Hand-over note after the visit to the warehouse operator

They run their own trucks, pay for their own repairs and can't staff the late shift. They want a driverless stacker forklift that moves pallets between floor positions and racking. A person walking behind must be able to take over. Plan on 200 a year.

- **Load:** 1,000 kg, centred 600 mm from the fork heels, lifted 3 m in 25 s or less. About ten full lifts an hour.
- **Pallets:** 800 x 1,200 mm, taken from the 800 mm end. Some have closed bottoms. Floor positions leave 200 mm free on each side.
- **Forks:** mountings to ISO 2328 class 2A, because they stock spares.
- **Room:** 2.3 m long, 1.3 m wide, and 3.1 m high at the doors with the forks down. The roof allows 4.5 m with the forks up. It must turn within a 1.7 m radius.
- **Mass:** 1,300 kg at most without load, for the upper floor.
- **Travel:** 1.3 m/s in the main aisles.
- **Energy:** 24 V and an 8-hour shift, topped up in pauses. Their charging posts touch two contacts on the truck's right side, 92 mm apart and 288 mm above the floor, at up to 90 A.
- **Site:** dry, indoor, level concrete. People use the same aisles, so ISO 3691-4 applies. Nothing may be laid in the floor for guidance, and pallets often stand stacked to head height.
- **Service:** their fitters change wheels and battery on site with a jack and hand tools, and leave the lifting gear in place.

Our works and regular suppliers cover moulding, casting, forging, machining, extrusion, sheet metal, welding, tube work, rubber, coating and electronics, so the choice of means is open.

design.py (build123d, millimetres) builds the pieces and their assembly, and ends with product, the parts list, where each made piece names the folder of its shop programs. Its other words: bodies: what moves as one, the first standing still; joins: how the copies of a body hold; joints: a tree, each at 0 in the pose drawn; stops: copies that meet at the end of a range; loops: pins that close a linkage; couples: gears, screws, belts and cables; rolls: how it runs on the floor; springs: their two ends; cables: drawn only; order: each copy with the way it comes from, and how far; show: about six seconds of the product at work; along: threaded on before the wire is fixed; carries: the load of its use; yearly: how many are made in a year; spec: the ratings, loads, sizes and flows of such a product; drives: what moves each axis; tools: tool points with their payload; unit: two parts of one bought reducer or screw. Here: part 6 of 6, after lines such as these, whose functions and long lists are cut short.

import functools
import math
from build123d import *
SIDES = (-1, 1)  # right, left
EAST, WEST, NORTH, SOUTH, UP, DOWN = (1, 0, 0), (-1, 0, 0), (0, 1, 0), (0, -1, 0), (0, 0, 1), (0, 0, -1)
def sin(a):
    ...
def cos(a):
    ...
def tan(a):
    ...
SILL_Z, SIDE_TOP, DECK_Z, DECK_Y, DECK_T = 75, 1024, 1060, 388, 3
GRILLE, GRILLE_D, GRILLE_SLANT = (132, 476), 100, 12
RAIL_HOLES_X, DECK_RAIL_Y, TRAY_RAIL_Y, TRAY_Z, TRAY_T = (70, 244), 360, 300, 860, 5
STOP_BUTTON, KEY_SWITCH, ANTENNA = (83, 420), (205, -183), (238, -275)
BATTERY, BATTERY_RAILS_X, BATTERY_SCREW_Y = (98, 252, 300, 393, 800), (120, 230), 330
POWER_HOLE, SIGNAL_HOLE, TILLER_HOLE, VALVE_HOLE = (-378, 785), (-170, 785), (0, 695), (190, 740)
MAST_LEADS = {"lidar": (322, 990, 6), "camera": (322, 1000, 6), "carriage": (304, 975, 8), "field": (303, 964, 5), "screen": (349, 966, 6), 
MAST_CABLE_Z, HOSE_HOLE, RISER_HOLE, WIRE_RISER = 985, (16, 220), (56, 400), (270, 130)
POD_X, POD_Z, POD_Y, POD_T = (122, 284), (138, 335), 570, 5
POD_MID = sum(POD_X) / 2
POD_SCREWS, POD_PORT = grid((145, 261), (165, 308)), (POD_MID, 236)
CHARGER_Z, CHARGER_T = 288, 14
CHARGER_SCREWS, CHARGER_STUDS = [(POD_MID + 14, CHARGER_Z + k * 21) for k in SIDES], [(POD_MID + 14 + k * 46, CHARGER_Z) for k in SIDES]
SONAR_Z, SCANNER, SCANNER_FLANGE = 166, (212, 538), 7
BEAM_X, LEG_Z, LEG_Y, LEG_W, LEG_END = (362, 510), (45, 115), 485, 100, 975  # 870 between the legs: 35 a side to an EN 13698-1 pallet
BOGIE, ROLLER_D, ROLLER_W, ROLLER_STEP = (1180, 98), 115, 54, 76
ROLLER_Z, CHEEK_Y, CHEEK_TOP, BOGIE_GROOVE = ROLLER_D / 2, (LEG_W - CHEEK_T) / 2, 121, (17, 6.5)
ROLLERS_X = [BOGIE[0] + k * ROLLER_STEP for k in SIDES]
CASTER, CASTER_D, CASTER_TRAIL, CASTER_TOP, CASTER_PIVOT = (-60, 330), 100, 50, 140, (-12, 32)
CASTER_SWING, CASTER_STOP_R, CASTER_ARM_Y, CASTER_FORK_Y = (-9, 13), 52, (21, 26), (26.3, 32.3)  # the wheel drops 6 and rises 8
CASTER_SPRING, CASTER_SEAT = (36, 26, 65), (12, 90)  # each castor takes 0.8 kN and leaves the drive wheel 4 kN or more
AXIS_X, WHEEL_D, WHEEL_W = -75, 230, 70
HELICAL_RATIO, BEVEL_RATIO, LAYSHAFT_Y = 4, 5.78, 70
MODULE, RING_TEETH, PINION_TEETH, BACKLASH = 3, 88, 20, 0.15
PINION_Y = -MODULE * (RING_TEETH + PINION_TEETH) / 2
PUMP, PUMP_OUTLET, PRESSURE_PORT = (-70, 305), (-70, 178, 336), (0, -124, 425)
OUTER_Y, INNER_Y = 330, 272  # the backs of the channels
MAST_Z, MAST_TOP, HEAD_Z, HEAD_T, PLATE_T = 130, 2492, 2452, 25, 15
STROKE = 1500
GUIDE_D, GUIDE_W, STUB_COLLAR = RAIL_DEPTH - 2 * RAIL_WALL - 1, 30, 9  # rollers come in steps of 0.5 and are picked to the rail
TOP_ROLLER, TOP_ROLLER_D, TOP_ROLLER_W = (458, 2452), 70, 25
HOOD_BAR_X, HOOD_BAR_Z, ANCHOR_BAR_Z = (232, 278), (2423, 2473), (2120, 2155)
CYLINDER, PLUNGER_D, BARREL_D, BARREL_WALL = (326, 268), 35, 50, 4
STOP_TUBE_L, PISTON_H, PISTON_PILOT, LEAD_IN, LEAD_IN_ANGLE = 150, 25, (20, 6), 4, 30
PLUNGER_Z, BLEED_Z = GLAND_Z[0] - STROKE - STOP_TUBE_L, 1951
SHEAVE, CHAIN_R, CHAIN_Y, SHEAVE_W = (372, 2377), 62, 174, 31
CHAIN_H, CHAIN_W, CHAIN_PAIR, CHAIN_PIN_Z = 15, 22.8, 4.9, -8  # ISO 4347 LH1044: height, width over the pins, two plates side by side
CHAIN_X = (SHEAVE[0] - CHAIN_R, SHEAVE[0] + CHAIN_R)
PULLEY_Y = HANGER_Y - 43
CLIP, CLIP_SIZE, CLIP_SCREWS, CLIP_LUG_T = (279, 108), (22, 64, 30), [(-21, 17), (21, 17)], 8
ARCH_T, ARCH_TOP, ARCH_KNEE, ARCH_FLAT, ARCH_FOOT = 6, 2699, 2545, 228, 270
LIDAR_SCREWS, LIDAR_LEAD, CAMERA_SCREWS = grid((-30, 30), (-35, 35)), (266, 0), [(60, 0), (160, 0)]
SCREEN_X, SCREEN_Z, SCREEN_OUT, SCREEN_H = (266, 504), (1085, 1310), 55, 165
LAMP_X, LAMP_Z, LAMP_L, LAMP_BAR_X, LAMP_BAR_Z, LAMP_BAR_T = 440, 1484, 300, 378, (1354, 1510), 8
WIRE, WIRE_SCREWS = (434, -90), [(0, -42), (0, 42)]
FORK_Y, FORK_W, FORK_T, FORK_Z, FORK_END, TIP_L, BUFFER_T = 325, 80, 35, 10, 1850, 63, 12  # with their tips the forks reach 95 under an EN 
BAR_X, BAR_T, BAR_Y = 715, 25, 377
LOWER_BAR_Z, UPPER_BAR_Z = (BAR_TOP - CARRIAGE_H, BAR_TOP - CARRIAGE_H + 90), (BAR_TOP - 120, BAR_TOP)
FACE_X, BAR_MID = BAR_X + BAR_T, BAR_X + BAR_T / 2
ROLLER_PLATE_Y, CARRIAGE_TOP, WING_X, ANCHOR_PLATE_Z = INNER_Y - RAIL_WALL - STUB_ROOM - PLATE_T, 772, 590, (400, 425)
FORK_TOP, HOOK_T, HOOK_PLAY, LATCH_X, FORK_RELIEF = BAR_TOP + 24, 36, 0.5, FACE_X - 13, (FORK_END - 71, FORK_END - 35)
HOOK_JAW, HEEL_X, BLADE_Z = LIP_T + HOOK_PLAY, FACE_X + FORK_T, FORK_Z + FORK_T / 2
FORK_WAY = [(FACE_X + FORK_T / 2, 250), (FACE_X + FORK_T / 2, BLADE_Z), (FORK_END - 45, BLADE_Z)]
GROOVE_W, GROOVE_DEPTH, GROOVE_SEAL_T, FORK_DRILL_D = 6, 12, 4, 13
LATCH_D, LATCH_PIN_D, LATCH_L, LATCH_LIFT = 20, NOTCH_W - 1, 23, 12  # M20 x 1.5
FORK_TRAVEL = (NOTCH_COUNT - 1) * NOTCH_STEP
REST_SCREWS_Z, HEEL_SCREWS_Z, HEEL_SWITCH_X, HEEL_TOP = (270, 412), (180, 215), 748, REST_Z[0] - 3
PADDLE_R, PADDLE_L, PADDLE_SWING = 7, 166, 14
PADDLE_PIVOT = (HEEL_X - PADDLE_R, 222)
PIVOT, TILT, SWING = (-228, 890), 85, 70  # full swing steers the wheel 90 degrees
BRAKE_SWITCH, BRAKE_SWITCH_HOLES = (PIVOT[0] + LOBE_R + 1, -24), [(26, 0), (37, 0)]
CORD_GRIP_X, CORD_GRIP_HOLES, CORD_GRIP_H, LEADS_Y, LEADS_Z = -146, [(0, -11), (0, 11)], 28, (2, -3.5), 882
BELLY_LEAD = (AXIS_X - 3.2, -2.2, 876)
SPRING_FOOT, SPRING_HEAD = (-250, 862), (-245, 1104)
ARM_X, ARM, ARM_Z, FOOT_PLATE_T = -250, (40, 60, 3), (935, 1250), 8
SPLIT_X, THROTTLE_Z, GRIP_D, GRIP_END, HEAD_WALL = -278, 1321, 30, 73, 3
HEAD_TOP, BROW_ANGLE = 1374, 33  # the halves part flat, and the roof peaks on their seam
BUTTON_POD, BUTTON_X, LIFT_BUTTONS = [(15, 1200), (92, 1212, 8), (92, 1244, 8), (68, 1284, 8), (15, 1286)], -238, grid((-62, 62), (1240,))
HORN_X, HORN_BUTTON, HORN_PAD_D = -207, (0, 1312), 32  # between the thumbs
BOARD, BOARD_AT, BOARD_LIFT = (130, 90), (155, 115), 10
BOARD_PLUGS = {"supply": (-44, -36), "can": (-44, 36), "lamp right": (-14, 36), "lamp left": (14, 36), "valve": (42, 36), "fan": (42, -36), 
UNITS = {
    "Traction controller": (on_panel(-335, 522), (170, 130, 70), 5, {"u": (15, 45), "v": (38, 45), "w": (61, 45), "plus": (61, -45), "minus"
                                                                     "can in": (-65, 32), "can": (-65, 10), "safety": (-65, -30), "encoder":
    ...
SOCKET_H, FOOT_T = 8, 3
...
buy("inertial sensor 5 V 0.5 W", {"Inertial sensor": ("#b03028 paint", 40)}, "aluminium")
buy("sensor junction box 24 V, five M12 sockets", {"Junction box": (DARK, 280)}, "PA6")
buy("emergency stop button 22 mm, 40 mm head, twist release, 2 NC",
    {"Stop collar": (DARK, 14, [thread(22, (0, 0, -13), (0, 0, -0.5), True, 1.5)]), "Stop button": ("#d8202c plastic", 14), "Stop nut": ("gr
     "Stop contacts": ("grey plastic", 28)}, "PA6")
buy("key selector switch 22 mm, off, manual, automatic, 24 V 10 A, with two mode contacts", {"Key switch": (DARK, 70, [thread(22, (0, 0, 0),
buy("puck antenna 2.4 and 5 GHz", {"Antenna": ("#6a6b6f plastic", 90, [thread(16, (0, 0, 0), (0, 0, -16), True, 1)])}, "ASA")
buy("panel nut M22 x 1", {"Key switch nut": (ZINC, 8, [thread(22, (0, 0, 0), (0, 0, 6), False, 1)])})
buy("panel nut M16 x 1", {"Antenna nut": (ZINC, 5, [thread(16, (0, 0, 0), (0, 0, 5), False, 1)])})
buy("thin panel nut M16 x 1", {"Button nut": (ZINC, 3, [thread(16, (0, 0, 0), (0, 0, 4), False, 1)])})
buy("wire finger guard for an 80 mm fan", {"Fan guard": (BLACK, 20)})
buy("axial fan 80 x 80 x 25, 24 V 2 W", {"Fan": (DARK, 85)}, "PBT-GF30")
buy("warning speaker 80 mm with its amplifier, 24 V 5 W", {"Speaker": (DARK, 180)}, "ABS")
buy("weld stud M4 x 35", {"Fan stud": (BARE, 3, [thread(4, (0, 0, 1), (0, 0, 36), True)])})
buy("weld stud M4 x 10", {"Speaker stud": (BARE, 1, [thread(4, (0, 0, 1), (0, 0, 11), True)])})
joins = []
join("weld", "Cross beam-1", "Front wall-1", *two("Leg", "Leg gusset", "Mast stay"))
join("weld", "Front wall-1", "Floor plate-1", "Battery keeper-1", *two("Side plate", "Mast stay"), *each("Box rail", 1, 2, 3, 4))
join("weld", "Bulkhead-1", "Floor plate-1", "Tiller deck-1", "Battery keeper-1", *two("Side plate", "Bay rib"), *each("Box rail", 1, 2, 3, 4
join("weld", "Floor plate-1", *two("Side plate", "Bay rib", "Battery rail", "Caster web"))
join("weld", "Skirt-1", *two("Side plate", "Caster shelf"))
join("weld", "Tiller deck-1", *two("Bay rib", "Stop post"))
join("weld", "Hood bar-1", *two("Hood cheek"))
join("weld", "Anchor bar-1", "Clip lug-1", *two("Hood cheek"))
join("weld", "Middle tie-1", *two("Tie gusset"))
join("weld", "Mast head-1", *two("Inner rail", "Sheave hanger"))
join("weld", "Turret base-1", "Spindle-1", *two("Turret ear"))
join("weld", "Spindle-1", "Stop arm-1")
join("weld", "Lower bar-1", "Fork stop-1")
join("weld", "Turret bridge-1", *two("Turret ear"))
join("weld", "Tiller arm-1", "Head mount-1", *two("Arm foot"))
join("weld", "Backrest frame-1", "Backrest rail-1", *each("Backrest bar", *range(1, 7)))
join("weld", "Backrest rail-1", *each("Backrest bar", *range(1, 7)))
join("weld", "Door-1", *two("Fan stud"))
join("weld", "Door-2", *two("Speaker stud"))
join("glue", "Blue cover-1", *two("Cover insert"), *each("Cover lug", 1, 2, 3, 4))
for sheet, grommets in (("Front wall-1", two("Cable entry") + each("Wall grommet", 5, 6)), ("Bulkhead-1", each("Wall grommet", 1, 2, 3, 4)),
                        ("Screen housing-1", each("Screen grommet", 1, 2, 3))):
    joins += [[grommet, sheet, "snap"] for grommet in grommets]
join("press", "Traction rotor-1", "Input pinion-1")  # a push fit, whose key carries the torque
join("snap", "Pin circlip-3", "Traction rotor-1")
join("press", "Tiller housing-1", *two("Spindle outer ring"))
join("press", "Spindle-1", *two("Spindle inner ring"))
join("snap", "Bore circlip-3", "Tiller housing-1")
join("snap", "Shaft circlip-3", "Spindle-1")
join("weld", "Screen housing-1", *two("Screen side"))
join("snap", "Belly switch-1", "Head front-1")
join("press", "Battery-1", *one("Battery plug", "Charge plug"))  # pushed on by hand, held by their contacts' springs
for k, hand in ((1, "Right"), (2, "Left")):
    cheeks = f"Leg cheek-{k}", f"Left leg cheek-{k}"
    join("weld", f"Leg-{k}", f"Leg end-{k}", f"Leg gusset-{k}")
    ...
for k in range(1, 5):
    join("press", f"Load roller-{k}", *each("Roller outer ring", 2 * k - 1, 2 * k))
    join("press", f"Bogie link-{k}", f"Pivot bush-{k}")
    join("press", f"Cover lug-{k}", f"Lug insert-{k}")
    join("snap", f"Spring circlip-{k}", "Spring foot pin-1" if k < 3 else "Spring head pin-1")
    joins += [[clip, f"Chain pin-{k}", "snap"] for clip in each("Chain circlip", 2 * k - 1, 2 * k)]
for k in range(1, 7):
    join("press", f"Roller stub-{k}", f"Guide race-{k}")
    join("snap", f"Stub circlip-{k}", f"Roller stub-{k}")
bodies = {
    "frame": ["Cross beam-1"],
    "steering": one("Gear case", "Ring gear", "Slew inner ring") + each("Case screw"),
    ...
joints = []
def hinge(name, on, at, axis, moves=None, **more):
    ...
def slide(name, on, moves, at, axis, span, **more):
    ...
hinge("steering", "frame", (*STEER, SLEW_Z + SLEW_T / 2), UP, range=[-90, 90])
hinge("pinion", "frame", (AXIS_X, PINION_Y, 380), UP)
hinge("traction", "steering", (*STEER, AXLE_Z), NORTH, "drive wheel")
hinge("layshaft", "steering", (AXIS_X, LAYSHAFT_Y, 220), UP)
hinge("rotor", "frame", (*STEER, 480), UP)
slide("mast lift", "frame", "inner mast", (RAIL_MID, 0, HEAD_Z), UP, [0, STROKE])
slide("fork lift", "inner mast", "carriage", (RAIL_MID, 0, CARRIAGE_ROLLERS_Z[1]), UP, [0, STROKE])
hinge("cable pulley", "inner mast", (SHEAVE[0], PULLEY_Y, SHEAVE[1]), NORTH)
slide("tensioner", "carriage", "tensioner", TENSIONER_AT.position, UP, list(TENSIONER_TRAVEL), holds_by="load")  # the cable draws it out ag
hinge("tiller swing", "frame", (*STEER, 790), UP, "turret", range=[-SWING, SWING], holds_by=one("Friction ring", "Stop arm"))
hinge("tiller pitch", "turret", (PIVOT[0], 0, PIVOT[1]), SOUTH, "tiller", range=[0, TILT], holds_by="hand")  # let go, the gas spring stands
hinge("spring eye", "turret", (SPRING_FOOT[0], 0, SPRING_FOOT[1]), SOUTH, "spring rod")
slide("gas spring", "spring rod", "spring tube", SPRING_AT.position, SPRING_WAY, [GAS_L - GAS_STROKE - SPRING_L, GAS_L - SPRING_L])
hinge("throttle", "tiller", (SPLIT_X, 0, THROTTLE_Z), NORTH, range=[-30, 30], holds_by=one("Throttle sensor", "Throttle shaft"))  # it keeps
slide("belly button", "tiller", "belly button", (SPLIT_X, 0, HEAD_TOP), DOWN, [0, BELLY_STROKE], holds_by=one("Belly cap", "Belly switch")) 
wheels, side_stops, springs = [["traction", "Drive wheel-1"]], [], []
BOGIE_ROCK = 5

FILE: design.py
for k, s, hand in ((1, -1, "right"), (2, 1, "left")):
    ends = range(4 * k - 3, 4 * k + 1)
    bodies[f"{hand} bogie"] = [c for n in ("Bogie link", "Pivot bush", "Roller axle") for c in each(n, 2 * k - 1, 2 * k)] + [c for n in ("Roller inner ring", "Roller spacer", "Large washer", "Axle screw") for c in each(n, *ends)]
    hinge(f"{hand} bogie", "frame", (BOGIE[0], s * LEG_Y, BOGIE[1]), NORTH, range=[-BOGIE_ROCK, BOGIE_ROCK], holds_by="load")  # the floor sets it, within the slots of the cheeks
    bodies[f"{hand} fork"] = [f"{n}-{k}" for n in ("Fork", "Upper hook", "Lower hook", "Fork latch", "Fork tip", "Tip buffer", "Tip sensor", "Groove seal")] + each("Tip screw", 2 * k - 1, 2 * k)
    bodies[f"{hand} latch"] = [f"Latch pin-{k}"]
    slide(f"{hand} fork", "carriage", f"{hand} fork", (FACE_X, s * FORK_Y, UPPER_BAR_Z[1]), out(-s), [FORK_Y + FORK_W / 2 - BAR_Y, FORK_TRAVEL], after={f"{hand} latch": LATCH_LIFT}, holds_by=[f"Latch pin-{k}", "Upper bar-1"])
    slide(f"{hand} latch", f"{hand} fork", f"{hand} latch", (LATCH_X, s * FORK_Y, FORK_TOP), UP, [0, LATCH_LIFT], holds_by=[f"Latch pin-{k}", f"Fork latch-{k}"])
    side_stops += [{"joint": f"{hand} fork", "at": FORK_TRAVEL, "between": [f"Lower hook-{k}", "Fork stop-1"]}, {"joint": f"{hand} fork", "at": FORK_Y + FORK_W / 2 - BAR_Y, "between": [f"Fork-{k}", "Backrest frame-1"]}]
    bodies[f"{hand} paddle"] = [f"Heel paddle-{k}"]
    hinge(f"{hand} paddle", "carriage", (PADDLE_PIVOT[0], s * HEEL_SWITCH_Y, PADDLE_PIVOT[1]), NORTH, range=[0, PADDLE_SWING], holds_by="load")  # the pallet pushes it back against the switch's spring
    bodies[f"{hand} stop button"] = [f"Stop button-{k}"]
    slide(f"{hand} stop button", "frame", f"{hand} stop button", DECK_DEVICES[k - 1].position, -Plane(DECK_DEVICES[k - 1]).z_dir, [0, 5], holds_by=[f"Stop button-{k}", f"Stop collar-{k}"])
    for j, x, place in zip((2 * k - 1, 2 * k), ROLLERS_X, ("rear", "front")):
        bodies[f"{hand} {place} roller"] = [f"Load roller-{j}"] + each("Roller outer ring", 2 * j - 1, 2 * j)
        hinge(f"{hand} {place} roller", f"{hand} bogie", (x, s * LEG_Y, ROLLER_Z), NORTH)
        wheels.append([f"{hand} {place} roller", f"Load roller-{j}"])
    bodies.update({f"{hand} caster": [f"Caster fork-{k}", f"Caster spring-{k}"], f"{hand} caster arm": [f"Caster arm-{k}"], f"{hand} caster wheel": [f"Caster wheel-{k}"], f"{hand} top roller": [f"Top roller-{k}"], f"{hand} foot roller": [f"Guide roller-{k}"],
                   f"{hand} sheave": [f"{n}-{k}" for n in ("Sheave", "Sheave bearing", "Bore circlip")]})
    hinge(f"{hand} caster", "frame", (CASTER[0], s * CASTER[1], CASTER_TOP - 20), UP)
    on_caster = lambda x, z: [CASTER[0] + x, s * CASTER[1], z]
    hinge(f"{hand} caster arm", f"{hand} caster", on_caster(*CASTER_PIVOT), NORTH, range=list(CASTER_SWING), holds_by="load")  # the floor sets it, against the spring
    springs.append({"copy": f"Caster spring-{k}", "from": [f"{hand} caster arm", on_caster(*CASTER_SEAT)], "to": [f"{hand} caster", on_caster(CASTER_SEAT[0] + CASTER_SPRING[2], CASTER_SEAT[1])]})
    side_stops += [{"joint": f"{hand} caster arm", "at": angle, "between": [f"Caster arm-{k}", f"Caster fork-{k}"]} for angle in CASTER_SWING]
    hinge(f"{hand} caster wheel", f"{hand} caster arm", on_caster(-CASTER_TRAIL, CASTER_D / 2), NORTH)
    wheels.append([f"{hand} caster wheel", f"Caster wheel-{k}"])
    hinge(f"{hand} top roller", "frame", (TOP_PINS[k - 1] * Pos(0, 0, -TOP_GRIP - TOP_ROLLER_W / 2)).position, NORTH)
    hinge(f"{hand} foot roller", "inner mast", (STUBS[k - 1] * Pos(0, 0, STUB_COLLAR + GUIDE_W / 2)).position, NORTH)
    hinge(f"{hand} sheave", "inner mast", (SHEAVE[0], s * CHAIN_Y, SHEAVE[1]), NORTH)
    for j, place in ((2 * k + 1, "lower"), (2 * k + 2, "upper")):
        bodies[f"{hand} {place} carriage roller"] = [f"Guide roller-{j}"]
        hinge(f"{hand} {place} carriage roller", "carriage", (STUBS[j - 1] * Pos(0, 0, STUB_COLLAR + GUIDE_W / 2)).position, NORTH)


# ---------------------------------------------------------------- order of assembly
def put(names, way=UP, travel=300):
    names = [names] if isinstance(names, str) else names
    return [{"put": names, "path": [list(move) for move in way]} if isinstance(way, list) else {"put": names, "from": [round(v, 5) for v in way], "travel": travel}]


def mirror_put(name, numbers=((1,), (2,)), sense=1, travel=100):
    """The right copies come from the right, the left ones from the left; sense -1 from the inside."""
    return [step for s, ks in zip(SIDES, numbers) for step in put(each(name, *ks), out(s * sense), travel)]


def drive(name, *numbers, travel=None):
    """Screws go in along their own axes."""
    _, _, length, places = SCREWS[name]
    ways = {}
    for k in numbers or range(1, len(places) + 1):
        ways.setdefault(tuple(round(v, 5) + 0 for v in Plane(places[k - 1]).z_dir), []).append(f"{name}-{k}")
    return [step for way, names in ways.items() for step in put(names, way, travel or length + 15)]


def group(name, steps, way=UP, travel=300):
    return [{"group": name, "steps": steps}] + put(f"@{name}", way, travel)


def first(*names):
    return [{"put": list(names)}]


def bogie_steps(k):
    steps = []
    for j in (2 * k - 1, 2 * k):
        rings = lambda e: [f"Roller inner ring-{e}", f"Roller outer ring-{e}"]
        roller = first(f"Load roller-{j}") + put(rings(2 * j - 1), SOUTH, 60) + put(f"Roller axle-{j}", NORTH, 100) + put(rings(2 * j), NORTH, 60) + mirror_put("Roller spacer", ((2 * j - 1,), (2 * j,)))
        steps += group(f"roller {j}", roller, NORTH, 120)
    link = lambda j: first(f"Bogie link-{j}") + put(f"Pivot bush-{j}", NORTH, 30)
    return link(2 * k - 1) + steps + group(f"link {k}", link(2 * k), NORTH, 60)


def cylinder_steps(k):
    gland = first(f"Gland-{k}") + put(f"Gland bush-{k}", DOWN, 40) + put(f"Rod seal-{k}", UP, 40) + put(f"Wiper-{k}", UP, 30) + put(f"Gland ring-{k}", DOWN, 50)
    plunger = first(f"Plunger-{k}") + put(f"Piston-{k}", DOWN, 40) + drive("Piston screw", k) + put(f"Stop tube-{k}", UP, PLUNGER_L + 10)
    return (first(f"Barrel-{k}") + put(f"Cylinder base-{k}", DOWN, 40) + put(f"Gland sleeve-{k}", UP, 60) + group(f"plunger {k}", plunger, UP, 1700) + group(f"gland {k}", gland, UP, 560))


def anchor_steps(k, travel):
    anchor = first(f"Chain anchor-{k}") + put(f"Anchor lock nut-{k}", DOWN, 140) + put(f"Chain end-{k}", UP, 40) + put(f"Chain pin-{k}", NORTH, 40)
    anchor += mirror_put("Chain circlip", ((2 * k - 1,), (2 * k,)), travel=20)
    return group(f"anchor {k}", anchor, UP, travel) + put(f"Anchor nut-{k}", DOWN, 90) + put(f"Split pin-{k}", NORTH if k % 2 else SOUTH, 40)


def roller_steps(*numbers):
    way = lambda k: Plane(STUBS[k - 1]).z_dir
    return [step for k in numbers for step in put([f"Guide race-{k}", f"Guide roller-{k}"], way(k), 60) + put(f"Stub circlip-{k}", way(k), 30) + put(f"Thrust shim-{k}", way(k), 20) + put(f"Thrust button-{k}", way(k), 20)]


def sheave_steps(k, s):
    sheave = first(f"Sheave-{k}") + put([f"Sheave race-{k}", f"Sheave bearing-{k}"], out(-s), 50) + put(f"Bore circlip-{k}", out(-s), 30)
    return group(f"sheave {k}", sheave, out(-s), 60) + put(f"Large washer-{8 + k}", out(-s), 30)


def fork_steps(k, s):
    tip = first(f"Fork tip-{k}") + put(f"Tip sensor-{k}", EAST, 60)
    fork = first(f"Fork-{k}", f"Upper hook-{k}", f"Lower hook-{k}") + group(f"tip {k}", tip, EAST, 60) + drive("Tip screw", 2 * k - 1, 2 * k) + put(f"Tip buffer-{k}", EAST, 30)
    fork += [{"put": [f"Groove seal-{k}"], "in_place": "poured"}]
    return group(f"fork {k}", fork, out(s), 200) + put([f"Fork latch-{k}", f"Latch pin-{k}"], UP, 80)


def pod_steps(k, s, hand):
    steps = first(f"{hand} pod-1") + put(f"Pod back-{k}", out(-s), 40) + put(f"Pod lid-{k}") + put(f"Pod floor-{k}", DOWN) + put(f"Pod grommet-{k}", DOWN, 20)
    steps += put(f"Sonar-{k}", out(s)) + drive("Sonar screw", 2 * k - 1, 2 * k) + put(f"Scanner-{k}", DOWN) + drive("Scanner screw", 2 * k - 1, 2 * k)
    if s < 0:
        through_port = lambda j: [(0, 40, 0), (POD_PORT[0] - CHARGER_STUDS[j - 1][0], 0, POD_PORT[1] - CHARGER_Z + 10), (0, 120, 0)]
        steps += group("charging plate", first("Charging plate-1") + put(two("Charging stud"), SOUTH, 60), SOUTH) + drive("Charger screw")
        for j in (1, 2):
            steps += (put(f"Charging bush-{j}", through_port(j)) + put(f"Charging nut-{2 * j - 1}", NORTH, 125) + put(f"Charging lug-{j}", through_port(j))
                      + put(f"Charging washer-{j}", NORTH, 125) + put(f"Charging nut-{2 * j}", NORTH, 125))
    return group(f"pod {k}", steps, out(s))


chassis = (first("Cross beam-1") + put(two("Leg"), EAST) + put(two("Leg gusset")) + put(two("Leg end"), EAST) + put(two("Leg cheek", "Left leg cheek"), EAST) + put(two("Leg nose"), EAST)
           + put("Front wall-1", WEST) + mirror_put("Mast stay") + mirror_put("Mast pad") + put(two("Foot pad"), UP, 200) + put("Floor plate-1", WEST) + put(two("Battery rail")) + mirror_put("Side plate")
           + put(two("Caster web"), DOWN, 400) + put(two("Floor web"), DOWN, 400) + put("Bulkhead-1", UP, 800) + put("Battery keeper-1") + put(each("Box rail", 1, 2, 3, 4)) + put(two("Bay rib"), WEST) + put("Tiller deck-1") + put(two("Stop post")) + put(two("Caster shelf"), WEST) + put("Skirt-1", WEST))
outer_mast = (first("Mast foot-1") + put(one("Right outer rail", "Left outer rail")) + mirror_put("Tie gusset") + put("Middle tie-1", WEST) + mirror_put("Hood cheek") + put(one("Hood bar", "Anchor bar"), WEST) + put("Clip lug-1", WEST))
inner_mast = (first("Mast head-1") + put(two("Inner rail"), DOWN) + put(each("Inner tie", 1, 2, 3), WEST) + mirror_put("Roller track") + mirror_put("Roller stub")
              + [step for k, s in ((1, -1), (2, 1)) for step in group(f"hanger {k}", first(f"Sheave hanger-{k}") + put(f"Sheave stub-{k}", out(-s), 40), out(-s), 60)]
              + roller_steps(1, 2) + sheave_steps(1, -1) + drive("Sheave screw") + sheave_steps(2, 1) + put("Pulley sleeve-1", SOUTH, 40) + put("Cable pulley-1", SOUTH, 40) + put("Large washer-11", SOUTH, 20) + drive("Pulley screw"))
carriage = (first("Upper bar-1") + put(two("End post"), DOWN) + put("Lower bar-1", DOWN) + put("Fork stop-1", WEST) + put(two("Roller plate"), WEST) + put(one("Carriage tie"), UP) + put("Anchor plate-1", WEST) + mirror_put("Carriage wing")
            + mirror_put("Roller stub", ((3, 4), (5, 6))) + roller_steps(3, 4, 5, 6) + anchor_steps(3, 420) + anchor_steps(4, 420) + put("Wire eye-1", DOWN, 40) + put(one("Tensioner tube", "Tensioner rod"), UP, 400) + put("Junction box-1", WEST) + drive("Junction screw")
            + put("Pallet camera-1", EAST) + drive("Pallet camera screw") + fork_steps(1, -1) + fork_steps(2, 1))
mast = (outer_mast + put("Splitter-1") + drive("Splitter screw") + mirror_put("Elbow", travel=40) + put("Hose union-1", UP, 60) + put("Wire encoder-1") + drive("Wire encoder screw")
        + group("cylinder 1", cylinder_steps(1), UP, 2500) + group("cylinder 2", cylinder_steps(2), UP, 2500) + drive("Cylinder screw") + mirror_put("Burst valve", sense=-1, travel=40) + put(two("Oil pipe"))
        + put(two("Bleeder"), WEST) + group("lower duct", first("Lower duct-1") + put(each("Duct sleeve", 1, 2, 3), EAST, 50), UP, 1500)
        + mirror_put("Cylinder clamp", sense=-1, travel=130) + put(two("Cylinder strap"), WEST) + drive("Strap screw") + drive("Clamp screw") + mirror_put("Clamp nut", sense=-1, travel=30) + group("upper duct", first("Upper duct-1") + put(each("Duct sleeve", 4, 5), EAST, 50), UP, 750) + drive("Duct screw")
        + anchor_steps(1, 480) + anchor_steps(2, 480) + put("Cable clip-1", WEST, 60) + drive("Clip screw")
        + group("inner mast", inner_mast + group("carriage", carriage, DOWN, 750), UP, 2500) + drive("Plunger screw") + put(two("Strip shim")) + put(two("Bearing strip")) + drive("Strip screw")
        + put(two("Top roller race", "Top roller"), UP, 150) + put(two("Top roller shim"), UP, 100) + mirror_put("Top roller pin")
        + [step for k, s in ((1, -1), (2, 1)) for name in ("End shim", "Shaft circlip") for step in put(f"{name}-{k}", [(0, -s * 7.5, 0), (0, 0, 100)])])
drive_unit = (first("Drive plate-1") + put(one("Steering gearmotor", "Steering shaft")) + drive("Gearmotor screw") + put(one("Slew outer ring", "Slew inner ring"), DOWN) + drive("Slew screw") + put("Ring gear-1", DOWN)
              + put(one("Gear case", "Input pinion", "Layshaft", "Output shaft"), DOWN) + drive("Case screw") + put("Pinion-1", DOWN) + put("Pinion washer-1", DOWN) + drive("Pinion screw")
              + put("Drive wheel-1", [(0, -60, 0), (0, 0, -300)]) + drive("Wheel screw") + put(one("Traction stator", "Traction rotor")) + drive("Motor screw") + put(one("Brake body", "Brake disc"))
              + drive("Brake screw") + put("Pin circlip-3", UP, 80) + put(one("Encoder case", "Encoder hub")) + drive("Encoder screw") + drive("Hub screw"))
power_unit = first("Pump block-1") + put("Oil tank-1", DOWN) + drive("Tank screw") + put("Pump motor-1") + drive("Pump motor screw") + put("Pressure sensor-1", UP, 100)
housing = first("Tiller housing-1") + put(["Spindle inner ring-1", "Spindle outer ring-1"], UP, 100) + put("Bearing spacer-1", UP, 100) + put(["Spindle inner ring-2", "Spindle outer ring-2"], UP, 50) + put("Bore circlip-3", UP, 30)
turret = first("Turret base-1") + put("Spindle-1", DOWN, 60) + put("Stop arm-1", DOWN, 140) + put(two("Turret ear")) + put("Turret bridge-1") + put("Brake switch-1") + drive("Brake switch screw")
turret += put("Cord grip-1") + drive("Grip screw")
throttle = first(*one("Throttle sensor", "Throttle shaft")) + put("Right throttle wing-1", SOUTH, 60) + put("Left throttle wing-1", NORTH, 60) + drive("Wing screw")
arm = (first("Tiller arm-1") + put(two("Arm foot"), DOWN) + put("Head mount-1", EAST) + mirror_put("Pivot bush", ((5,), (6,))) + put(one("Gas spring rod", "Gas spring tube"), UP, 460) + put(two("Spring sleeve"), UP, 210) + put("Spring head pin-1", NORTH, 90)
       + mirror_put("Spring circlip", ((3,), (4,)), travel=20)
       + put("Head front-1", EAST) + drive("Arm screw") + put(two("Lift button") + one("Horn button"), EAST) + put(each("Button nut", 1, 2, 3), WEST, 60)
       + group("throttle", throttle, WEST) + put("Head back-1", WEST) + drive("Head screw") + put(one("Belly switch", "Belly cap"), UP, 60))
panel = first("Control panel-1") + put(one(*PANEL_UNITS), WEST) + drive("Controller screw")
cover = first("Blue cover-1") + put(two("Cover insert"), WEST) + put(each("Cover lug", 1, 2, 3, 4), EAST) + put(each("Lug insert", 1, 2, 3, 4), EAST, 30)
tray = first("Control tray-1") + put(one(*TRAY_UNITS)) + drive("Module screw") + put(each("Board standoff", 1, 2, 3, 4)) + put("Board-1") + drive("Board screw")
deck = first("Deck-1") + [step for device, nut, place in zip([["Stop collar-1", "Stop button-1"], ["Stop collar-2", "Stop button-2"], *one("Key switch", "Antenna")],
                                                             two("Stop nut") + one("Key switch nut", "Antenna nut"), DECK_DEVICES)
                          for step in put(device, Plane(place).z_dir, 80) + put(nut, -Plane(place).z_dir, 80)]
deck += [step for k in (1, 2) for step in put(f"Stop contacts-{k}", -Plane(DECK_DEVICES[k - 1]).z_dir, 80)]
arch = first("Arch-1") + group("visor", first("Visor-1") + put("Camera-1", -Plane(VISOR).z_dir) + drive("Camera screw")) + put("Lidar-1") + drive("Lidar screw") + drive("Visor screw")
order = (chassis
         + group("bogie 1", bogie_steps(1)) + group("bogie 2", bogie_steps(2)) + mirror_put("Bogie pin", travel=150) + drive("Bogie screw")
         + mirror_put("Large washer", ((1, 3, 5, 7), (2, 4, 6, 8)), travel=40) + drive("Axle screw")
         + put(two("Caster shim"), DOWN) + put(two("Caster plate", "Caster fork", "Caster arm", "Caster spring", "Caster wheel"), DOWN) + drive("Caster screw")
         + group("tiller housing", housing) + drive("Flange screw") + put("Friction spring-1", UP, 60) + put("Friction ring-1", UP, 60)
         + [step for k, place in enumerate(STOP_POSTS, 1) for step in put(f"Swing buffer-{k}", Plane(place).x_dir, 30)] + group("turret", turret) + put("Shaft circlip-3", DOWN, 80)
         + put(one("Angle sensor", "Angle rotor"), DOWN, 60) + drive("Sensor screw") + drive("Collar screw")
         + group("drive unit", drive_unit, DOWN, 700) + drive("Drive bolt") + group("power unit", power_unit, UP, 900) + drive("Pump screw") + put("Hose union-2", DOWN, 40)
         + group("mast", mast, UP, 1100) + put(two("Mast shim"), UP, 560) + mirror_put("Mast pin", ((1, 2), (3, 4)), travel=60) + drive("Keeper screw", 1, 2, travel=50) + drive("Keeper screw", 3, 4, travel=50) + drive("Mast bolt")
         + group("control panel", panel, UP, 700) + drive("Panel screw") + put(each("Wall grommet", 1, 2, 3, 4), EAST, 30) + put(each("Wall grommet", 5, 6), WEST, 30)
         + [step for k, place in enumerate(HOSE_ENDS, 1) for step in put(f"Hose end-{k}", Plane(place).z_dir, 100)]
         + put(two("Riser grommet") + one("Floor grommet"), UP, 30) + mirror_put("Port grommet", travel=30)
         + group("blue cover", cover, WEST, 400) + put(each("Lug screw", 1, 2, 3, 4), EAST, 30) + put(two("Cable entry"), WEST, 30) + put("Charge fuse-1", UP, 700) + drive("Fuse screw", travel=700)
         + put(two("Battery strip"), [(0, 0, 10), (0, 900, 0)]) + drive("Slide screw") + put("Battery-1", NORTH, 900) + drive("Battery screw", travel=700) + put(one("Battery plug", "Charge plug"), SOUTH, 220)
         + group("control tray", tray) + drive("Tray screw", travel=250)
         + put("Turret cap-1") + drive("Cap screw") + put(each("Cowl standoff", 1, 2, 3, 4), WEST, 60) + put(each("Standoff nut", 1, 2, 3, 4), EAST, 20)
         + put("Cowl-1") + put(each("Cowl sleeve", 1, 2, 3, 4), WEST, 20) + put(each("Cowl washer", 1, 2, 3, 4), WEST, 20) + drive("Cowl screw")
         + group("tiller arm", arm, WEST) + put("Pivot pin-1", NORTH, 150) + mirror_put("Pin circlip", travel=30) + put("Spring foot pin-1", NORTH, 150) + mirror_put("Spring circlip", travel=20)
         + put(two("Heel bracket"), UP, 500) + drive("Heel screw") + put(two("Heel switch", "Heel paddle"), UP, 500) + drive("Switch screw")
         + group("backrest", first("Backrest frame-1") + put("Backrest rail-1", WEST) + put(each("Backrest bar", *range(1, 7)), WEST), UP, 400) + drive("Backrest screw")
         + group("deck", deck, [(0, 0, 70), (-30, 0, 0), (0, 0, 400)]) + drive("Deck screw")
         + group("arch", arch) + put(each("Arch washer", 1, 2, 3, 4), DOWN, 20) + drive("Arch screw")
         + group("screen housing", first("Screen housing-1") + put("Screen side-1", WEST) + put("Screen side-2", EAST) + put(two("Screen grommet"), DOWN, 20) + put("Screen grommet-3", UP, 20), SOUTH) + drive("Housing screw") + put("Screen-1", SOUTH) + drive("Screen screw")
         + mirror_put("Lamp holder") + mirror_put("Lamp bar") + drive("Lamp screw") + mirror_put("Light strip") + put("Bumper-1", WEST, 500) + drive("Bumper screw")
         + pod_steps(1, -1, "Right") + pod_steps(2, 1, "Left") + drive("Pod screw") + put("Right leg cover-1", SOUTH) + put("Left leg cover-1", NORTH) + drive("Leg cover screw")
         + group("right door", first("Door-1") + put(two("Fan stud"), NORTH) + put("Fan guard-1", NORTH) + put("Fan-1", NORTH) + put("Fan guard-2", NORTH) + put(two("Stud nut"), NORTH), SOUTH)
         + group("left door", first("Door-2") + put(two("Speaker stud"), SOUTH) + put("Speaker-1", SOUTH) + put(each("Stud nut", 3, 4), SOUTH), NORTH) + drive("Door screw"))

# ---------------------------------------------------------------- cables
# Rails. Battery: 24 V, through its plug and the 300 A fuse, on 50 mm2 cable to the 400 A line contactor, which feeds the traction controller (75 A rated, 200 A peak), the pump controller
#   (170 A) and, through a 60 A fuse and 6 mm2, the steering controller (20 A, 55 A peak): 265 A together, and 425 A for seconds. Their minus leads meet on the traction controller's.
#   Control: the 10 A fuse and key switch feed the converter, 24 V 8 A (6 A drawn), for computer, safety controller and board, and the logic of the three controllers (1 A, passed on by
#   their links), which precharge their capacitors before the contactor closes. The board makes its own 5 V, 0.2 A.
#   Charging: the two studs of the right pod reach the battery's switched charge port through the 100 A fuse and the charge plug, 90 A on 25 mm2.
# Traction motor, its brake and its encoder: traction controller, by three phase cables and two multicore ones. Steering motor and its encoder: steering controller.
#   Pump motor: pump controller. Lowering valve, light strips, fan, speaker and sonars: the board.
#   The safety controller is master of the CAN bus to the board, the battery and, in a chain, the three controllers. The computer only asks it for moves, and only in automatic.
# Lidar, camera, screen, router, inertial sensor and the carriage's junction box: computer, supply and data in one cable each. Pallet camera, heel switches and tip sensors: junction box.
# Tiller: its angle sensor, the head's lead (throttle, lift, lower, horn), the brake switch and the belly switch end on the safety controller, so the truck is driven, its load lowered
#   and its speaker sounded without the computer. It brakes if the wheel's angle or speed leaves the tiller's demand, and drives off only once the wheel has come to the tiller's angle.
# Stop circuit, on two channels: both stop buttons and the contact edge make the safety controller drop the line contactor and, by a lead to each, the safe torque off of the traction,
#   steering and pump controllers; the brake falls in and the lowering valve's lead opens. If the mirror contact shows the contactor welded, it also opens the battery's pilot loop.
#   The scanners at the sides, the camera's field on the floor ahead of the tail and the tiller's switches cut pump and valve at once, and traction and steering once the truck has braked.
#   The key's mode contacts choose: in manual the brake switch and belly button rule; in automatic the fields do, which must be clear before each start, and a tiller that is pulled down stops the truck.
#   It reads speed, steering angle, fork height and lift pressure itself, switches the fields by them, allows 0.3 m/s and ramps of 0.5 m/s2 forks first or with the forks raised, and refuses a load over 1100 kg.
cables = []


def run(d, corners, body="frame", radius=None):
    """Points and headings along corners, each rounded to radius, or to 3.2 diameters."""
    points = [Vector(c) for c in corners]
    ways = [(b - a).normalized() for a, b in zip(points, points[1:])]
    marks = [(points[0], ways[0])]
    for p, a, b in zip(points[1:], ways, ways[1:]):
        lead = (radius or 3.2 * d) * tan(a.get_angle(b) / 2)
        marks += [(p - a * lead, a), (p + b * lead, b)]
    marks.append((points[-1], ways[-1]))
    return [[body, [round(v, 2) for v in p], [round(v, 4) for v in way]] for k, (p, way) in enumerate(marks) if k == 0 or (p - marks[k - 1][0]).length > 0.5]


def cable(d, corners, finish="black rubber", body="frame", more=()):
    cables.append({"d": d, "finish": finish, "through": run(d, corners, body) + list(more)})


def socket(unit, name, lift=0):
    if unit == "Board":
        x, y = BOARD_PLUGS[name]
        return Vector(BOARD_AT[0] + x, BOARD_AT[1] + y, TRAY_Z + TRAY_T + BOARD_LIFT + 1.6 + lift)
    place, size, _, sockets = UNITS[unit]
    return (place * Pos(*sockets[name], size[2] + SOCKET_H + lift)).position


def rise(unit, name, level):
    """Out of a socket as far as level: a height over the tray, or an x in the drive bay."""
    p = socket(unit, name)
    return [p, Vector(level, p.Y, p.Z) if unit in PANEL_UNITS else Vector(p.X, p.Y, level)]


def hop(d, a, b, level, finish="black rubber"):
    cable(d, rise(*a, level) + rise(*b, level)[::-1], finish)


def down_to_bay(unit, name, level, y, z):
    """From the tray down behind it, and through the bulkhead at (y, z)."""
    return rise(unit, name, level) + [(44, y, level), (44, y, z)]


def over_pulley(y, bottom):
    return [["inner mast", [SHEAVE[0] - CHAIN_R * cos(a), y, SHEAVE[1] + CHAIN_R * sin(a)], [sin(a), 0, cos(a)]] for a in (0, 45, 90, 135, 180)] + [["carriage", [CHAIN_X[1], y, bottom], DOWN]]


RED, ORANGE, BLUE = "red rubber", "orange rubber", "blue rubber"
POST_Y, TRACTION, STEERING, SAFETY = -BATTERY[2] - PLUG_L, "Traction controller", "Steering controller", "Safety controller"
post = lambda name, y: [(BATTERY_POSTS[name][0], at, BATTERY_POSTS[name][1]) for at in (POST_Y, y)]
MAIN_D = 13  # battery cable of 50 mm2, over its insulation
cable(MAIN_D, post("plus", -400) + [(-74, -362, 795)] + rise("Main fuse", "in", -74)[::-1], RED)
cable(MAIN_D, post("minus", -416) + [(-122, -374, BATTERY_POSTS["minus"][1])] + rise(TRACTION, "minus", -122)[::-1])
hop(MAIN_D, ("Main fuse", "out"), ("Line contactor", "in"), -118, RED)
hop(MAIN_D, ("Line contactor", "out"), (TRACTION, "plus"), -106, RED)
hop(MAIN_D, ("Line contactor", "pump"), ("Pump controller", "in"), -105, RED)
PUMP_POST = PUMP_MOTOR_Z[1] + SOCKET_H
cable(MAIN_D, rise("Pump controller", "out", -104) + [(-104, 170, 702), (-95, 225, 745), (-95, PUMP[1], 745), (-95, PUMP[1], PUMP_POST)], RED)
hop(MAIN_D, ("Pump controller", "minus"), (TRACTION, "return"), -140)
cable(MAIN_D, rise("Pump controller", "return", -100) + [(-100, 140, 684), (-45, 225, 745), (-45, PUMP[1], 745), (-45, PUMP[1], PUMP_POST)])
for phase in "uvw":
    cable(9, rise(TRACTION, phase, -160) + [(-160, -30, socket(TRACTION, phase).Z)], ORANGE)
cable(5, rise(TRACTION, "encoder", -128) + [(-128, -240, 507), (-128, -240, 656), (AXIS_X, -150, 656), (AXIS_X, -29, 656)], BLUE)
cable(5, rise(TRACTION, "brake", -140) + [(-140, -225, 482), (-140, -225, 630), (AXIS_X, -135, 630), (AXIS_X, -65, 630)])
hop(6, (TRACTION, "feed"), ("Steering fuse", "in"), -122, RED)
hop(6, ("Steering fuse", "out"), (STEERING, "feed"), -92, RED)
hop(6, (TRACTION, "feed minus"), (STEERING, "minus"), -100)
hop(5, ("Pump controller", "can out"), (TRACTION, "can in"), -110, BLUE)

hop(5, (TRACTION, "can"), (STEERING, "can"), -90, BLUE)
hop(5, (TRACTION, "link"), (STEERING, "link"), -112, RED)
cable(5, rise(STEERING, "link out", -60) + [(-60, -222, 640)] + rise("Pump controller", "link", -60)[::-1], RED)
for name, d in (("motor", 7), ("encoder", 5)):
    cable(d, rise(STEERING, name, AXIS_X) + [(AXIS_X, PINION_Y - 45, GEARMOTOR_PLUGS[name])], ORANGE if d > 5 else BLUE)
cable(5, down_to_bay(SAFETY, "drive", 975, -182, 795) + [(-60, -182, 795), (-128, -335, 740), (-128, -365, 620)] + rise(TRACTION, "safety", -128)[::-1], BLUE)
cable(5, down_to_bay(SAFETY, "steering enable", 1004, -170, 800) + [(-52, -170, 800), (-52, -258, 745), (-52, -258, 560)] + rise(STEERING, "enable", -52)[::-1], BLUE)
cable(5, down_to_bay(SAFETY, "pump enable", 1012, -172, 769) + [(-58, -172, 769), (-58, -152, 730), (-58, -152, 695)] + rise("Pump controller", "enable", -58)[::-1], BLUE)
cable(5, down_to_bay(SAFETY, "coil", 985, -174, 787) + [(-80, -174, 787), (-80, -286, 760)] + rise("Line contactor", "coil", -80)[::-1])
cable(5, down_to_bay(SAFETY, "can", 965, -166, 779) + [(-65, -166, 779), (-65, -205, 730), (-65, -205, 690)] + rise("Pump controller", "can", -65)[::-1], BLUE)
cable(5, down_to_bay(SAFETY, "steer", 995, -184, 776) + [(-90, -184, 776), (AXIS_X, -245, 700)] + [(AXIS_X, y, GEARMOTOR_PLUGS["safety"]) for y in (-245, PINION_Y - 45)], BLUE)
cable(5, down_to_bay(SAFETY, "speed", 988, -12, 680) + [(-5, -12, 680), (-25, -12, 652), (AXIS_X + 26, -12, 652)], BLUE)
cable(5, down_to_bay(SAFETY, "pressure", 970, 180, 730) + [(-25, 180, 730)] + [(PRESSURE_AT * Pos(0, 0, z)).position for z in (190, PRESSURE_SENSOR_H)], BLUE)
KEY_TAIL = DECK_Z - 40
cable(5, rise("Main fuse", "tap", -48) + [(-48, -348, 710), (-48, -340, 765), (-20, -158, 772), (44, -158, 772), (44, -158, 995), (KEY_SWITCH[0] - 5, KEY_SWITCH[1], 995), (KEY_SWITCH[0] - 5, KEY_SWITCH[1], KEY_TAIL)], RED)
cable(5, [(KEY_SWITCH[0] + 5, KEY_SWITCH[1], KEY_TAIL), (KEY_SWITCH[0] + 5, KEY_SWITCH[1], 1000)] + rise("Converter", "in", 1000)[::-1], RED)
cable(5, [(KEY_SWITCH[0], KEY_SWITCH[1] + 6, z) for z in (KEY_TAIL, 990)] + rise(SAFETY, "key", 990)[::-1], BLUE)
cable(5, [(KEY_SWITCH[0], KEY_SWITCH[1] - 6, z) for z in (KEY_TAIL, 985)] + [(44, -156, 985), (44, -156, 792), (-70, -156, 792), (-134, -335, 730), (-134, -387, 620)] + rise(TRACTION, "key", -134)[::-1], RED)
cable(5, rise("Converter", "minus", 954) + [(BATTERY_POSTS["control minus"][0], -372, 954)] + post("control minus", -372)[::-1])
for name, to, level in (("computer", ("Computer", "power"), 1008), ("safety", (SAFETY, "power"), 968), ("board", ("Board", "supply"), 940)):
    hop(5, ("Converter", name), to, level, RED)
for name, to, level in (("safety", (SAFETY, "computer"), 964), ("router", ("Router", "computer"), 1016), ("imu", ("Inertial sensor", "out"), 992)):
    hop(5, ("Computer", name), to, level, BLUE)
hop(5, (SAFETY, "board"), ("Board", "can"), 1024, BLUE)
cable(5, rise(SAFETY, "battery", 962) + [(BATTERY_POSTS["can"][0], -388, 962)] + post("can", -388)[::-1], BLUE)
cable(4, rise("Router", "antenna", 1028) + [(*ANTENNA, 1028), (*ANTENNA, DECK_Z - 16)])
hop(5, ("Board", "valve"), (SAFETY, "valve in"), 962)
cable(5, down_to_bay(SAFETY, "valve out", 962, *VALVE_HOLE) + [(-25, *VALVE_HOLE), (PUMP[0], PUMP[1] - 92, 600), (PUMP[0], PUMP[1] - 92, 490)])
cable(5, down_to_bay(SAFETY, "tiller angle", 1000, 14, 700) + [(-48, 14, 700), (-48, 14, SENSOR_Z)], BLUE)
into_spindle = lambda name, level, y, z: down_to_bay(SAFETY, name, level, y, z) + [(AXIS_X, y, z), (AXIS_X, y, SPINDLE_END)]
through_grip = lambda y: [(AXIS_X, y, 800), (AXIS_X, y, LEADS_Z), (CORD_GRIP_X - 14, y, LEADS_Z)]
BOW_X, BOW_Z = (-214, -237, -262), (904, 970)  # the leads run back over the pivot pin and rise in a free bow, which pays out as the tiller comes down
over_the_pivot = lambda y: [(x, y, BOW_Z[0]) for x in BOW_X[:2]]
cable(6, into_spindle("tiller head", 980, LEADS_Y[0], 688), BLUE,
      more=run(6, through_grip(LEADS_Y[0]) + [(-188, 14, LEADS_Z)] + over_the_pivot(16), "turret")
      + run(6, [(BOW_X[2], 16, BOW_Z[1]), (-259, 16, ARM_Z[1] + 8), (-272, 8, 1290), (-272, 8, THROTTLE_Z - THROTTLE_CASE[2])], "tiller"))
cable(3, into_spindle("tiller", 958, LEADS_Y[1], 692), more=run(3, through_grip(LEADS_Y[1]) + [(-174, BRAKE_SWITCH[1], LEADS_Z), (BRAKE_SWITCH[0] + 19, BRAKE_SWITCH[1], LEADS_Z)], "turret"))
lead_x, lead_y, lead_z = BELLY_LEAD
cable(3, down_to_bay(SAFETY, "belly", 965, lead_y, 696) + [(lead_x, lead_y, 696), (lead_x, lead_y, SPINDLE_END)],
      more=run(3, [(lead_x, lead_y, 800), BELLY_LEAD, (CORD_GRIP_X - 14, lead_y, lead_z), (-188, -14, lead_z)] + over_the_pivot(-16), "turret")
      + run(3, [(BOW_X[2], -16, BOW_Z[1]), (-259, -16, ARM_Z[1] + 8), (-252, 0, 1300), (-252, 0, 1342), (SPLIT_X + 5, 0, 1342), (SPLIT_X + 5, 0, HEAD_TOP - 16)], "tiller"))
cable(3, [(x, 5, HORN_BUTTON[1]) for x in (SPLIT_X + THROTTLE_CASE[0], HORN_X - 14)], body="tiller")
for y, z in LIFT_BUTTONS:
    side, low = math.copysign(12, y), THROTTLE_Z - THROTTLE_CASE[2]
    cable(3, [(SPLIT_X - 2, side, low), (SPLIT_X - 2, side, z), (SPLIT_X - 2, y, z), (BUTTON_X - 14, y, z)], body="tiller")
along_the_fork = [(x, y, z) for y, spots in ((0, [(BAR_X - 15, FORK_WAY[0][1]), FORK_WAY[0]]), (FORK_W / 2 - GROOVE_SEAL_T - 3, FORK_WAY), (0, [FORK_WAY[2], (TIP_SENSOR_X, BLADE_Z)])) for x, z in spots]
for s, hand, place in zip(SIDES, ("right", "left"), DECK_DEVICES):
    cable(5, rise(SAFETY, f"stop {hand}", 972) + [(place * Pos(0, 0, -z)).position for z in (80, 47)])
    riser = lambda x, y, level, z: [(x, s * y, level), (x, s * y, z)]
    cable(5, rise(SAFETY, f"scan {hand}", 978) + riser(45, 412, 978, 225) + [(SCANNER[0], s * 412, 225), (SCANNER[0], s * SCANNER[1], 225), (SCANNER[0], s * SCANNER[1], POD_Z[0])], BLUE)
    cable(4, rise("Board", f"sonar {hand}", 956) + riser(55, 416, 956, 212) + [(POD_MID, s * 416, 212), (POD_MID, s * 490, 212), (POD_MID, s * 530, SONAR_Z), (POD_MID, s * POD_Y, SONAR_Z)])
    (inlet, y), outlet = SCREEN_PORTS[1], (LAMP_PORT[0], s * (OUTER_Y - LAMP_PORT[1]))
    lamp_way = [(inlet, -341, 975), (inlet, y - OUTER_Y, 1030), (inlet, y - OUTER_Y, 1130), (*outlet, 1250)] if s < 0 else [(outlet[0], 341, 975), (*outlet, 1030)]
    cable(4, rise("Board", f"lamp {hand}", 975) + [(255, s * 341, 975), *lamp_way, (*outlet, 1318), (outlet[0], s * 338, 1360), (LAMP_X, s * 336, 1415), (LAMP_X, s * 336, LAMP_Z - LAMP_LEAD), (LAMP_X, s * (OUTER_Y + LAMP_OUT), LAMP_Z - LAMP_LEAD)])
    cable(4, rise("Board", "fan" if s < 0 else "horn", 984) + [(GRILLE[0], s * 434, 984), (GRILLE[0], s * 434, 600), (GRILLE[0], s * 440, 560), (GRILLE[0], s * 440, GRILLE[1] + (40 if s < 0 else 22))])
    cable(4, rise("Junction box", f"heel {hand}", 500) + [(660, s * 150, 500), (660, s * 150, 290)] + [(x, s * HEEL_SWITCH_Y, z) for x, z in ((672, 290), (752, 290), (752, HEEL_TOP))], body="carriage")
    cable(4, rise("Junction box", f"tip {hand}", 508) + [(668, s * 160, 508), (668, s * 160, 305), (650, s * 235, 305), (650, s * 235, 262)], body="carriage",
          more=run(4, [(x, s * FORK_Y + y, z) for x, y, z in along_the_fork], f"{hand} fork"))
    for k in SIDES:
        y = s * CHAIN_Y + k * (CHAIN_W - CHAIN_H) / 2
        cables.append({"d": CHAIN_H, "finish": "blackened steel", "through": [["frame", [CHAIN_X[0], y, ANCHORS[0][2] + 60], UP]] + over_pulley(y, ANCHORS[2][2] + 60)})
cable(4, rise(SAFETY, "edge", 966) + [(66, -412, 966), (66, -412, 238), (180, -412, 238), (180, -EDGE_LEAD[1], 238), (EDGE_LEAD[0], -EDGE_LEAD[1], 200), (EDGE_LEAD[0], -EDGE_LEAD[1], SILL_Z + 19)])


def to_lug(k, lane, gate, level):
    """Down the riser, through the pod's port and up into a charging lug."""
    x, y = CHARGER_STUDS[k][0], POD_T - POD_Y + LUG_SEAT - LUG_TUBE / 2
    return [(lane, -392, level), (gate, -392, level), (gate, -475, level), (x, y, level), (x, y, CHARGER_Z - LUG_BARREL[1])]


cable(9, post("charge plus", socket("Charge fuse", "in").Y) + [socket("Charge fuse", "in")], RED)
cable(9, rise("Charge fuse", "out", 470) + [(62, -392, 470)] + to_lug(0, 62, 190, 230), RED)
cable(9, post("charge minus", -392) + [(46, -392, BATTERY_POSTS["charge minus"][1])] + to_lug(1, 46, 226, 220))
cable(4, rise("Junction box", "camera", 496) + [(660, 0, 496)] + [(x, 0, LOWER_BAR_Z[1] + 24) for x in (660, BAR_MID - 30)], body="carriage")


def up_the_duct(name, x, top, unit="Computer"):
    y, level, _ = MAST_LEADS[name]
    return rise(unit, name, level) + [(262, -y, level), (x, -y, level), (x, -y, top)]


ON_THE_BAR, IN_THE_CLIP = ANCHOR_BAR_Z[1] + CABLE_WAY / 2, CLIP[0] - CABLE_WAY / 2
under_the_arch = lambda x, y: [(288, y, 2400), (288, y, 2484), (x, -317, ARCH_KNEE - 8), (x, -222, 2688), (x, -70, 2688)]
cable(6, up_the_duct("lidar", 347, 2330) + under_the_arch(LIDAR_LEAD[0], -324) + [(LIDAR_LEAD[0], -35, 2678), (*LIDAR_LEAD, 2678), (*LIDAR_LEAD, LIDAR_Z)])
to_camera = lambda y, z: [(225, -y, 2686)] + [(VISOR * Pos(x, y, z)).position for x in (-2, 20)]
cable(6, up_the_duct("camera", 337, 2310) + under_the_arch(244, -316) + to_camera(*CAMERA_PLUGS[1]))
cable(5, up_the_duct("field", 346, 2290, SAFETY) + under_the_arch(255, -308) + to_camera(*CAMERA_PLUGS[0]), BLUE)
clamp_z = [ANCHOR_PLATE_Z[1] + z for z in TENSIONER_CLAMP]
slack = [(CHAIN_X[1] + x, PULLEY_Y, z) for x, z in ((0, 535), (0, 500), (60, 500), (60, 560))] + rise("Junction box", "in", 560)[::-1]
cable(8, up_the_duct("carriage", 338, ON_THE_BAR) + [(IN_THE_CLIP, -304, ON_THE_BAR), (IN_THE_CLIP, CLIP[1], ON_THE_BAR), (IN_THE_CLIP, CLIP[1], 2215), (CHAIN_X[0], PULLEY_Y, 2260), (CHAIN_X[0], PULLEY_Y, 2300)],
      more=over_pulley(PULLEY_Y, 680) + run(8, [(CHAIN_X[1], PULLEY_Y, z) for z in clamp_z[::-1]], "tensioner") + run(8, slack, "carriage"))
inlet = (SCREEN_PORTS[0][0], SCREEN_PORTS[0][1] - OUTER_Y)
cable(6, rise("Computer", "screen", 966) + [(250, inlet[1], 966), (*inlet, 966), (*inlet, 1160), (inlet[0], 28 - SCREEN_OUT - OUTER_Y, 1185)])
cable(5, rise(SAFETY, "height", 1008) + [(*WIRE_RISER, 1008), (*WIRE_RISER, 160), (378, WIRE_RISER[1], 160), (378, WIRE[1], 160), (WIRE[0] - 32, WIRE[1], 160)], BLUE)
cables.append({"d": 1.5, "finish": "stainless steel", "through": [["frame", [*WIRE, MAST_Z + WIRE_H], UP], ["carriage", [*WIRE, ANCHOR_PLATE_Z[0] - 14], UP]]})
hose_way = [(HOSE_ENDS[k] * Pos(0, 0, HOSE_END_L + reach)).position for k, reach in ((1, 0), (1, 90), (0, 75), (0, 0))]
cables.append({"d": HOSE_D, "finish": "black rubber", "through": run(HOSE_D, hose_way, radius=HOSE_R)})


def lifted_to(height):
    """The inner mast's rise, with the sheaves that its chains turn."""
    return {"mast lift": height, **dict.fromkeys(("right sheave", "left sheave", "cable pulley"), round(math.degrees(height / CHAIN_R)))}


PLUNGER_AREA, PAYLOAD = 2 * math.pi * PLUNGER_D ** 2 / 4, 1000
product = {
    "name": "Autonomous stacker forklift",
    "yearly": 200,
    "pieces": pieces,
    "bodies": bodies,

    "joins": joins,
    "joints": joints,
    "stops": [{"joint": "mast lift", "at": 0, "between": ["Inner rail-1", "Mast foot-1"]}, {"joint": "mast lift", "at": STROKE, "between": ["Stop tube-1", "Gland-1"]},
              {"joint": "tiller pitch", "at": 0, "between": ["Arm foot-1", "Turret bridge-1"]}, {"joint": "tiller pitch", "at": TILT, "between": ["Arm foot-1", "Spring foot pin-1"]},
              {"joint": "tiller swing", "at": -SWING, "between": ["Stop arm-1", "Swing buffer-1"]}, {"joint": "tiller swing", "at": SWING, "between": ["Stop arm-1", "Swing buffer-2"]}, *side_stops],
    "loops": [{"between": ["spring tube", "tiller"], "at": [SPRING_HEAD[0], 0, SPRING_HEAD[1]], "axis": NORTH}],
    "springs": springs,
    "couples": [{"follows": "pinion", "drive": "steering", "ratio": -RING_TEETH / PINION_TEETH, "between": ["Pinion-1", "Ring gear-1"]},
                {"follows": "layshaft", "drive": "traction", "ratio": BEVEL_RATIO, "between": ["Layshaft-1", "Output shaft-1"], "unit": True},
                {"follows": "rotor", "drive": "layshaft", "ratio": -HELICAL_RATIO, "between": ["Input pinion-1", "Layshaft-1"], "unit": True},  # steering turns it a little too
                {"follows": "fork lift", "drive": "mast lift", "ratio": 1, "cable": True}],  # by the two leaf chains
    # traction: 4.9 N m x 23.1 x 0.92; steering: 1.27 N m x 50 x 4.4 x 0.8; lift: two plungers at 14 MPa, and at the relief's 15, fed with 8.3 l/min
    "drives": [{"joint": "traction", "by": one("Traction stator", "Traction rotor"), "rated": 104, "peak": 300, "speed": 750, "brake": True, "with": "steering"},
               {"joint": "steering", "by": one("Steering gearmotor", "Steering shaft"), "rated": 220, "peak": 440, "speed": 80},
               {"joint": "mast lift", "by": one("Barrel", "Plunger"), "rated": round(14 * PLUNGER_AREA, -2), "peak": round(15 * PLUNGER_AREA, -2), "speed": 70, "brake": True}],  # both cylinders; a check valve holds the load
    "tools": [{"on": "Fork-1", "at": [HEEL_X + 600, 0, FORK_Z + FORK_T], "payload_kg": PAYLOAD}],
    "rolls": {"along": EAST, "wheels": wheels, "driven_by": "traction"},
    "carries": [{"on": two("Fork"), "newtons": 9.81 * PAYLOAD}],
    "cables": cables,
    "order": order,
    "show": [{"move": {"traction": 360}, "seconds": 1.5}, {"move": lifted_to(STROKE), "seconds": 2.5}, {"move": lifted_to(150), "seconds": 1.5},
             {"move": {"traction": 0}, "seconds": 1.2}, {"move": {"steering": 60, "tiller swing": 47, "tiller pitch": 50, "throttle": 20}, "seconds": 1.2},
             {"move": {"steering": 0, "tiller swing": 0, "tiller pitch": 0, "throttle": 0, **lifted_to(0)}, "seconds": 1}],
    "spec": {"size": [2235, 1170, 2810], "grams": 1100000, "volts": 24, "watts": 4900, "run_hours": 8,
             "flows": [{"of": "oil", "bar": 200, "in": list((HOSE_ENDS[0] * Pos(0, 0, HOSE_END_L - 3)).position), "out": [x, y, PLUNGER_Z - 2 * PISTON_H], "bore": 7} for x, y in CYLINDERS]},
}
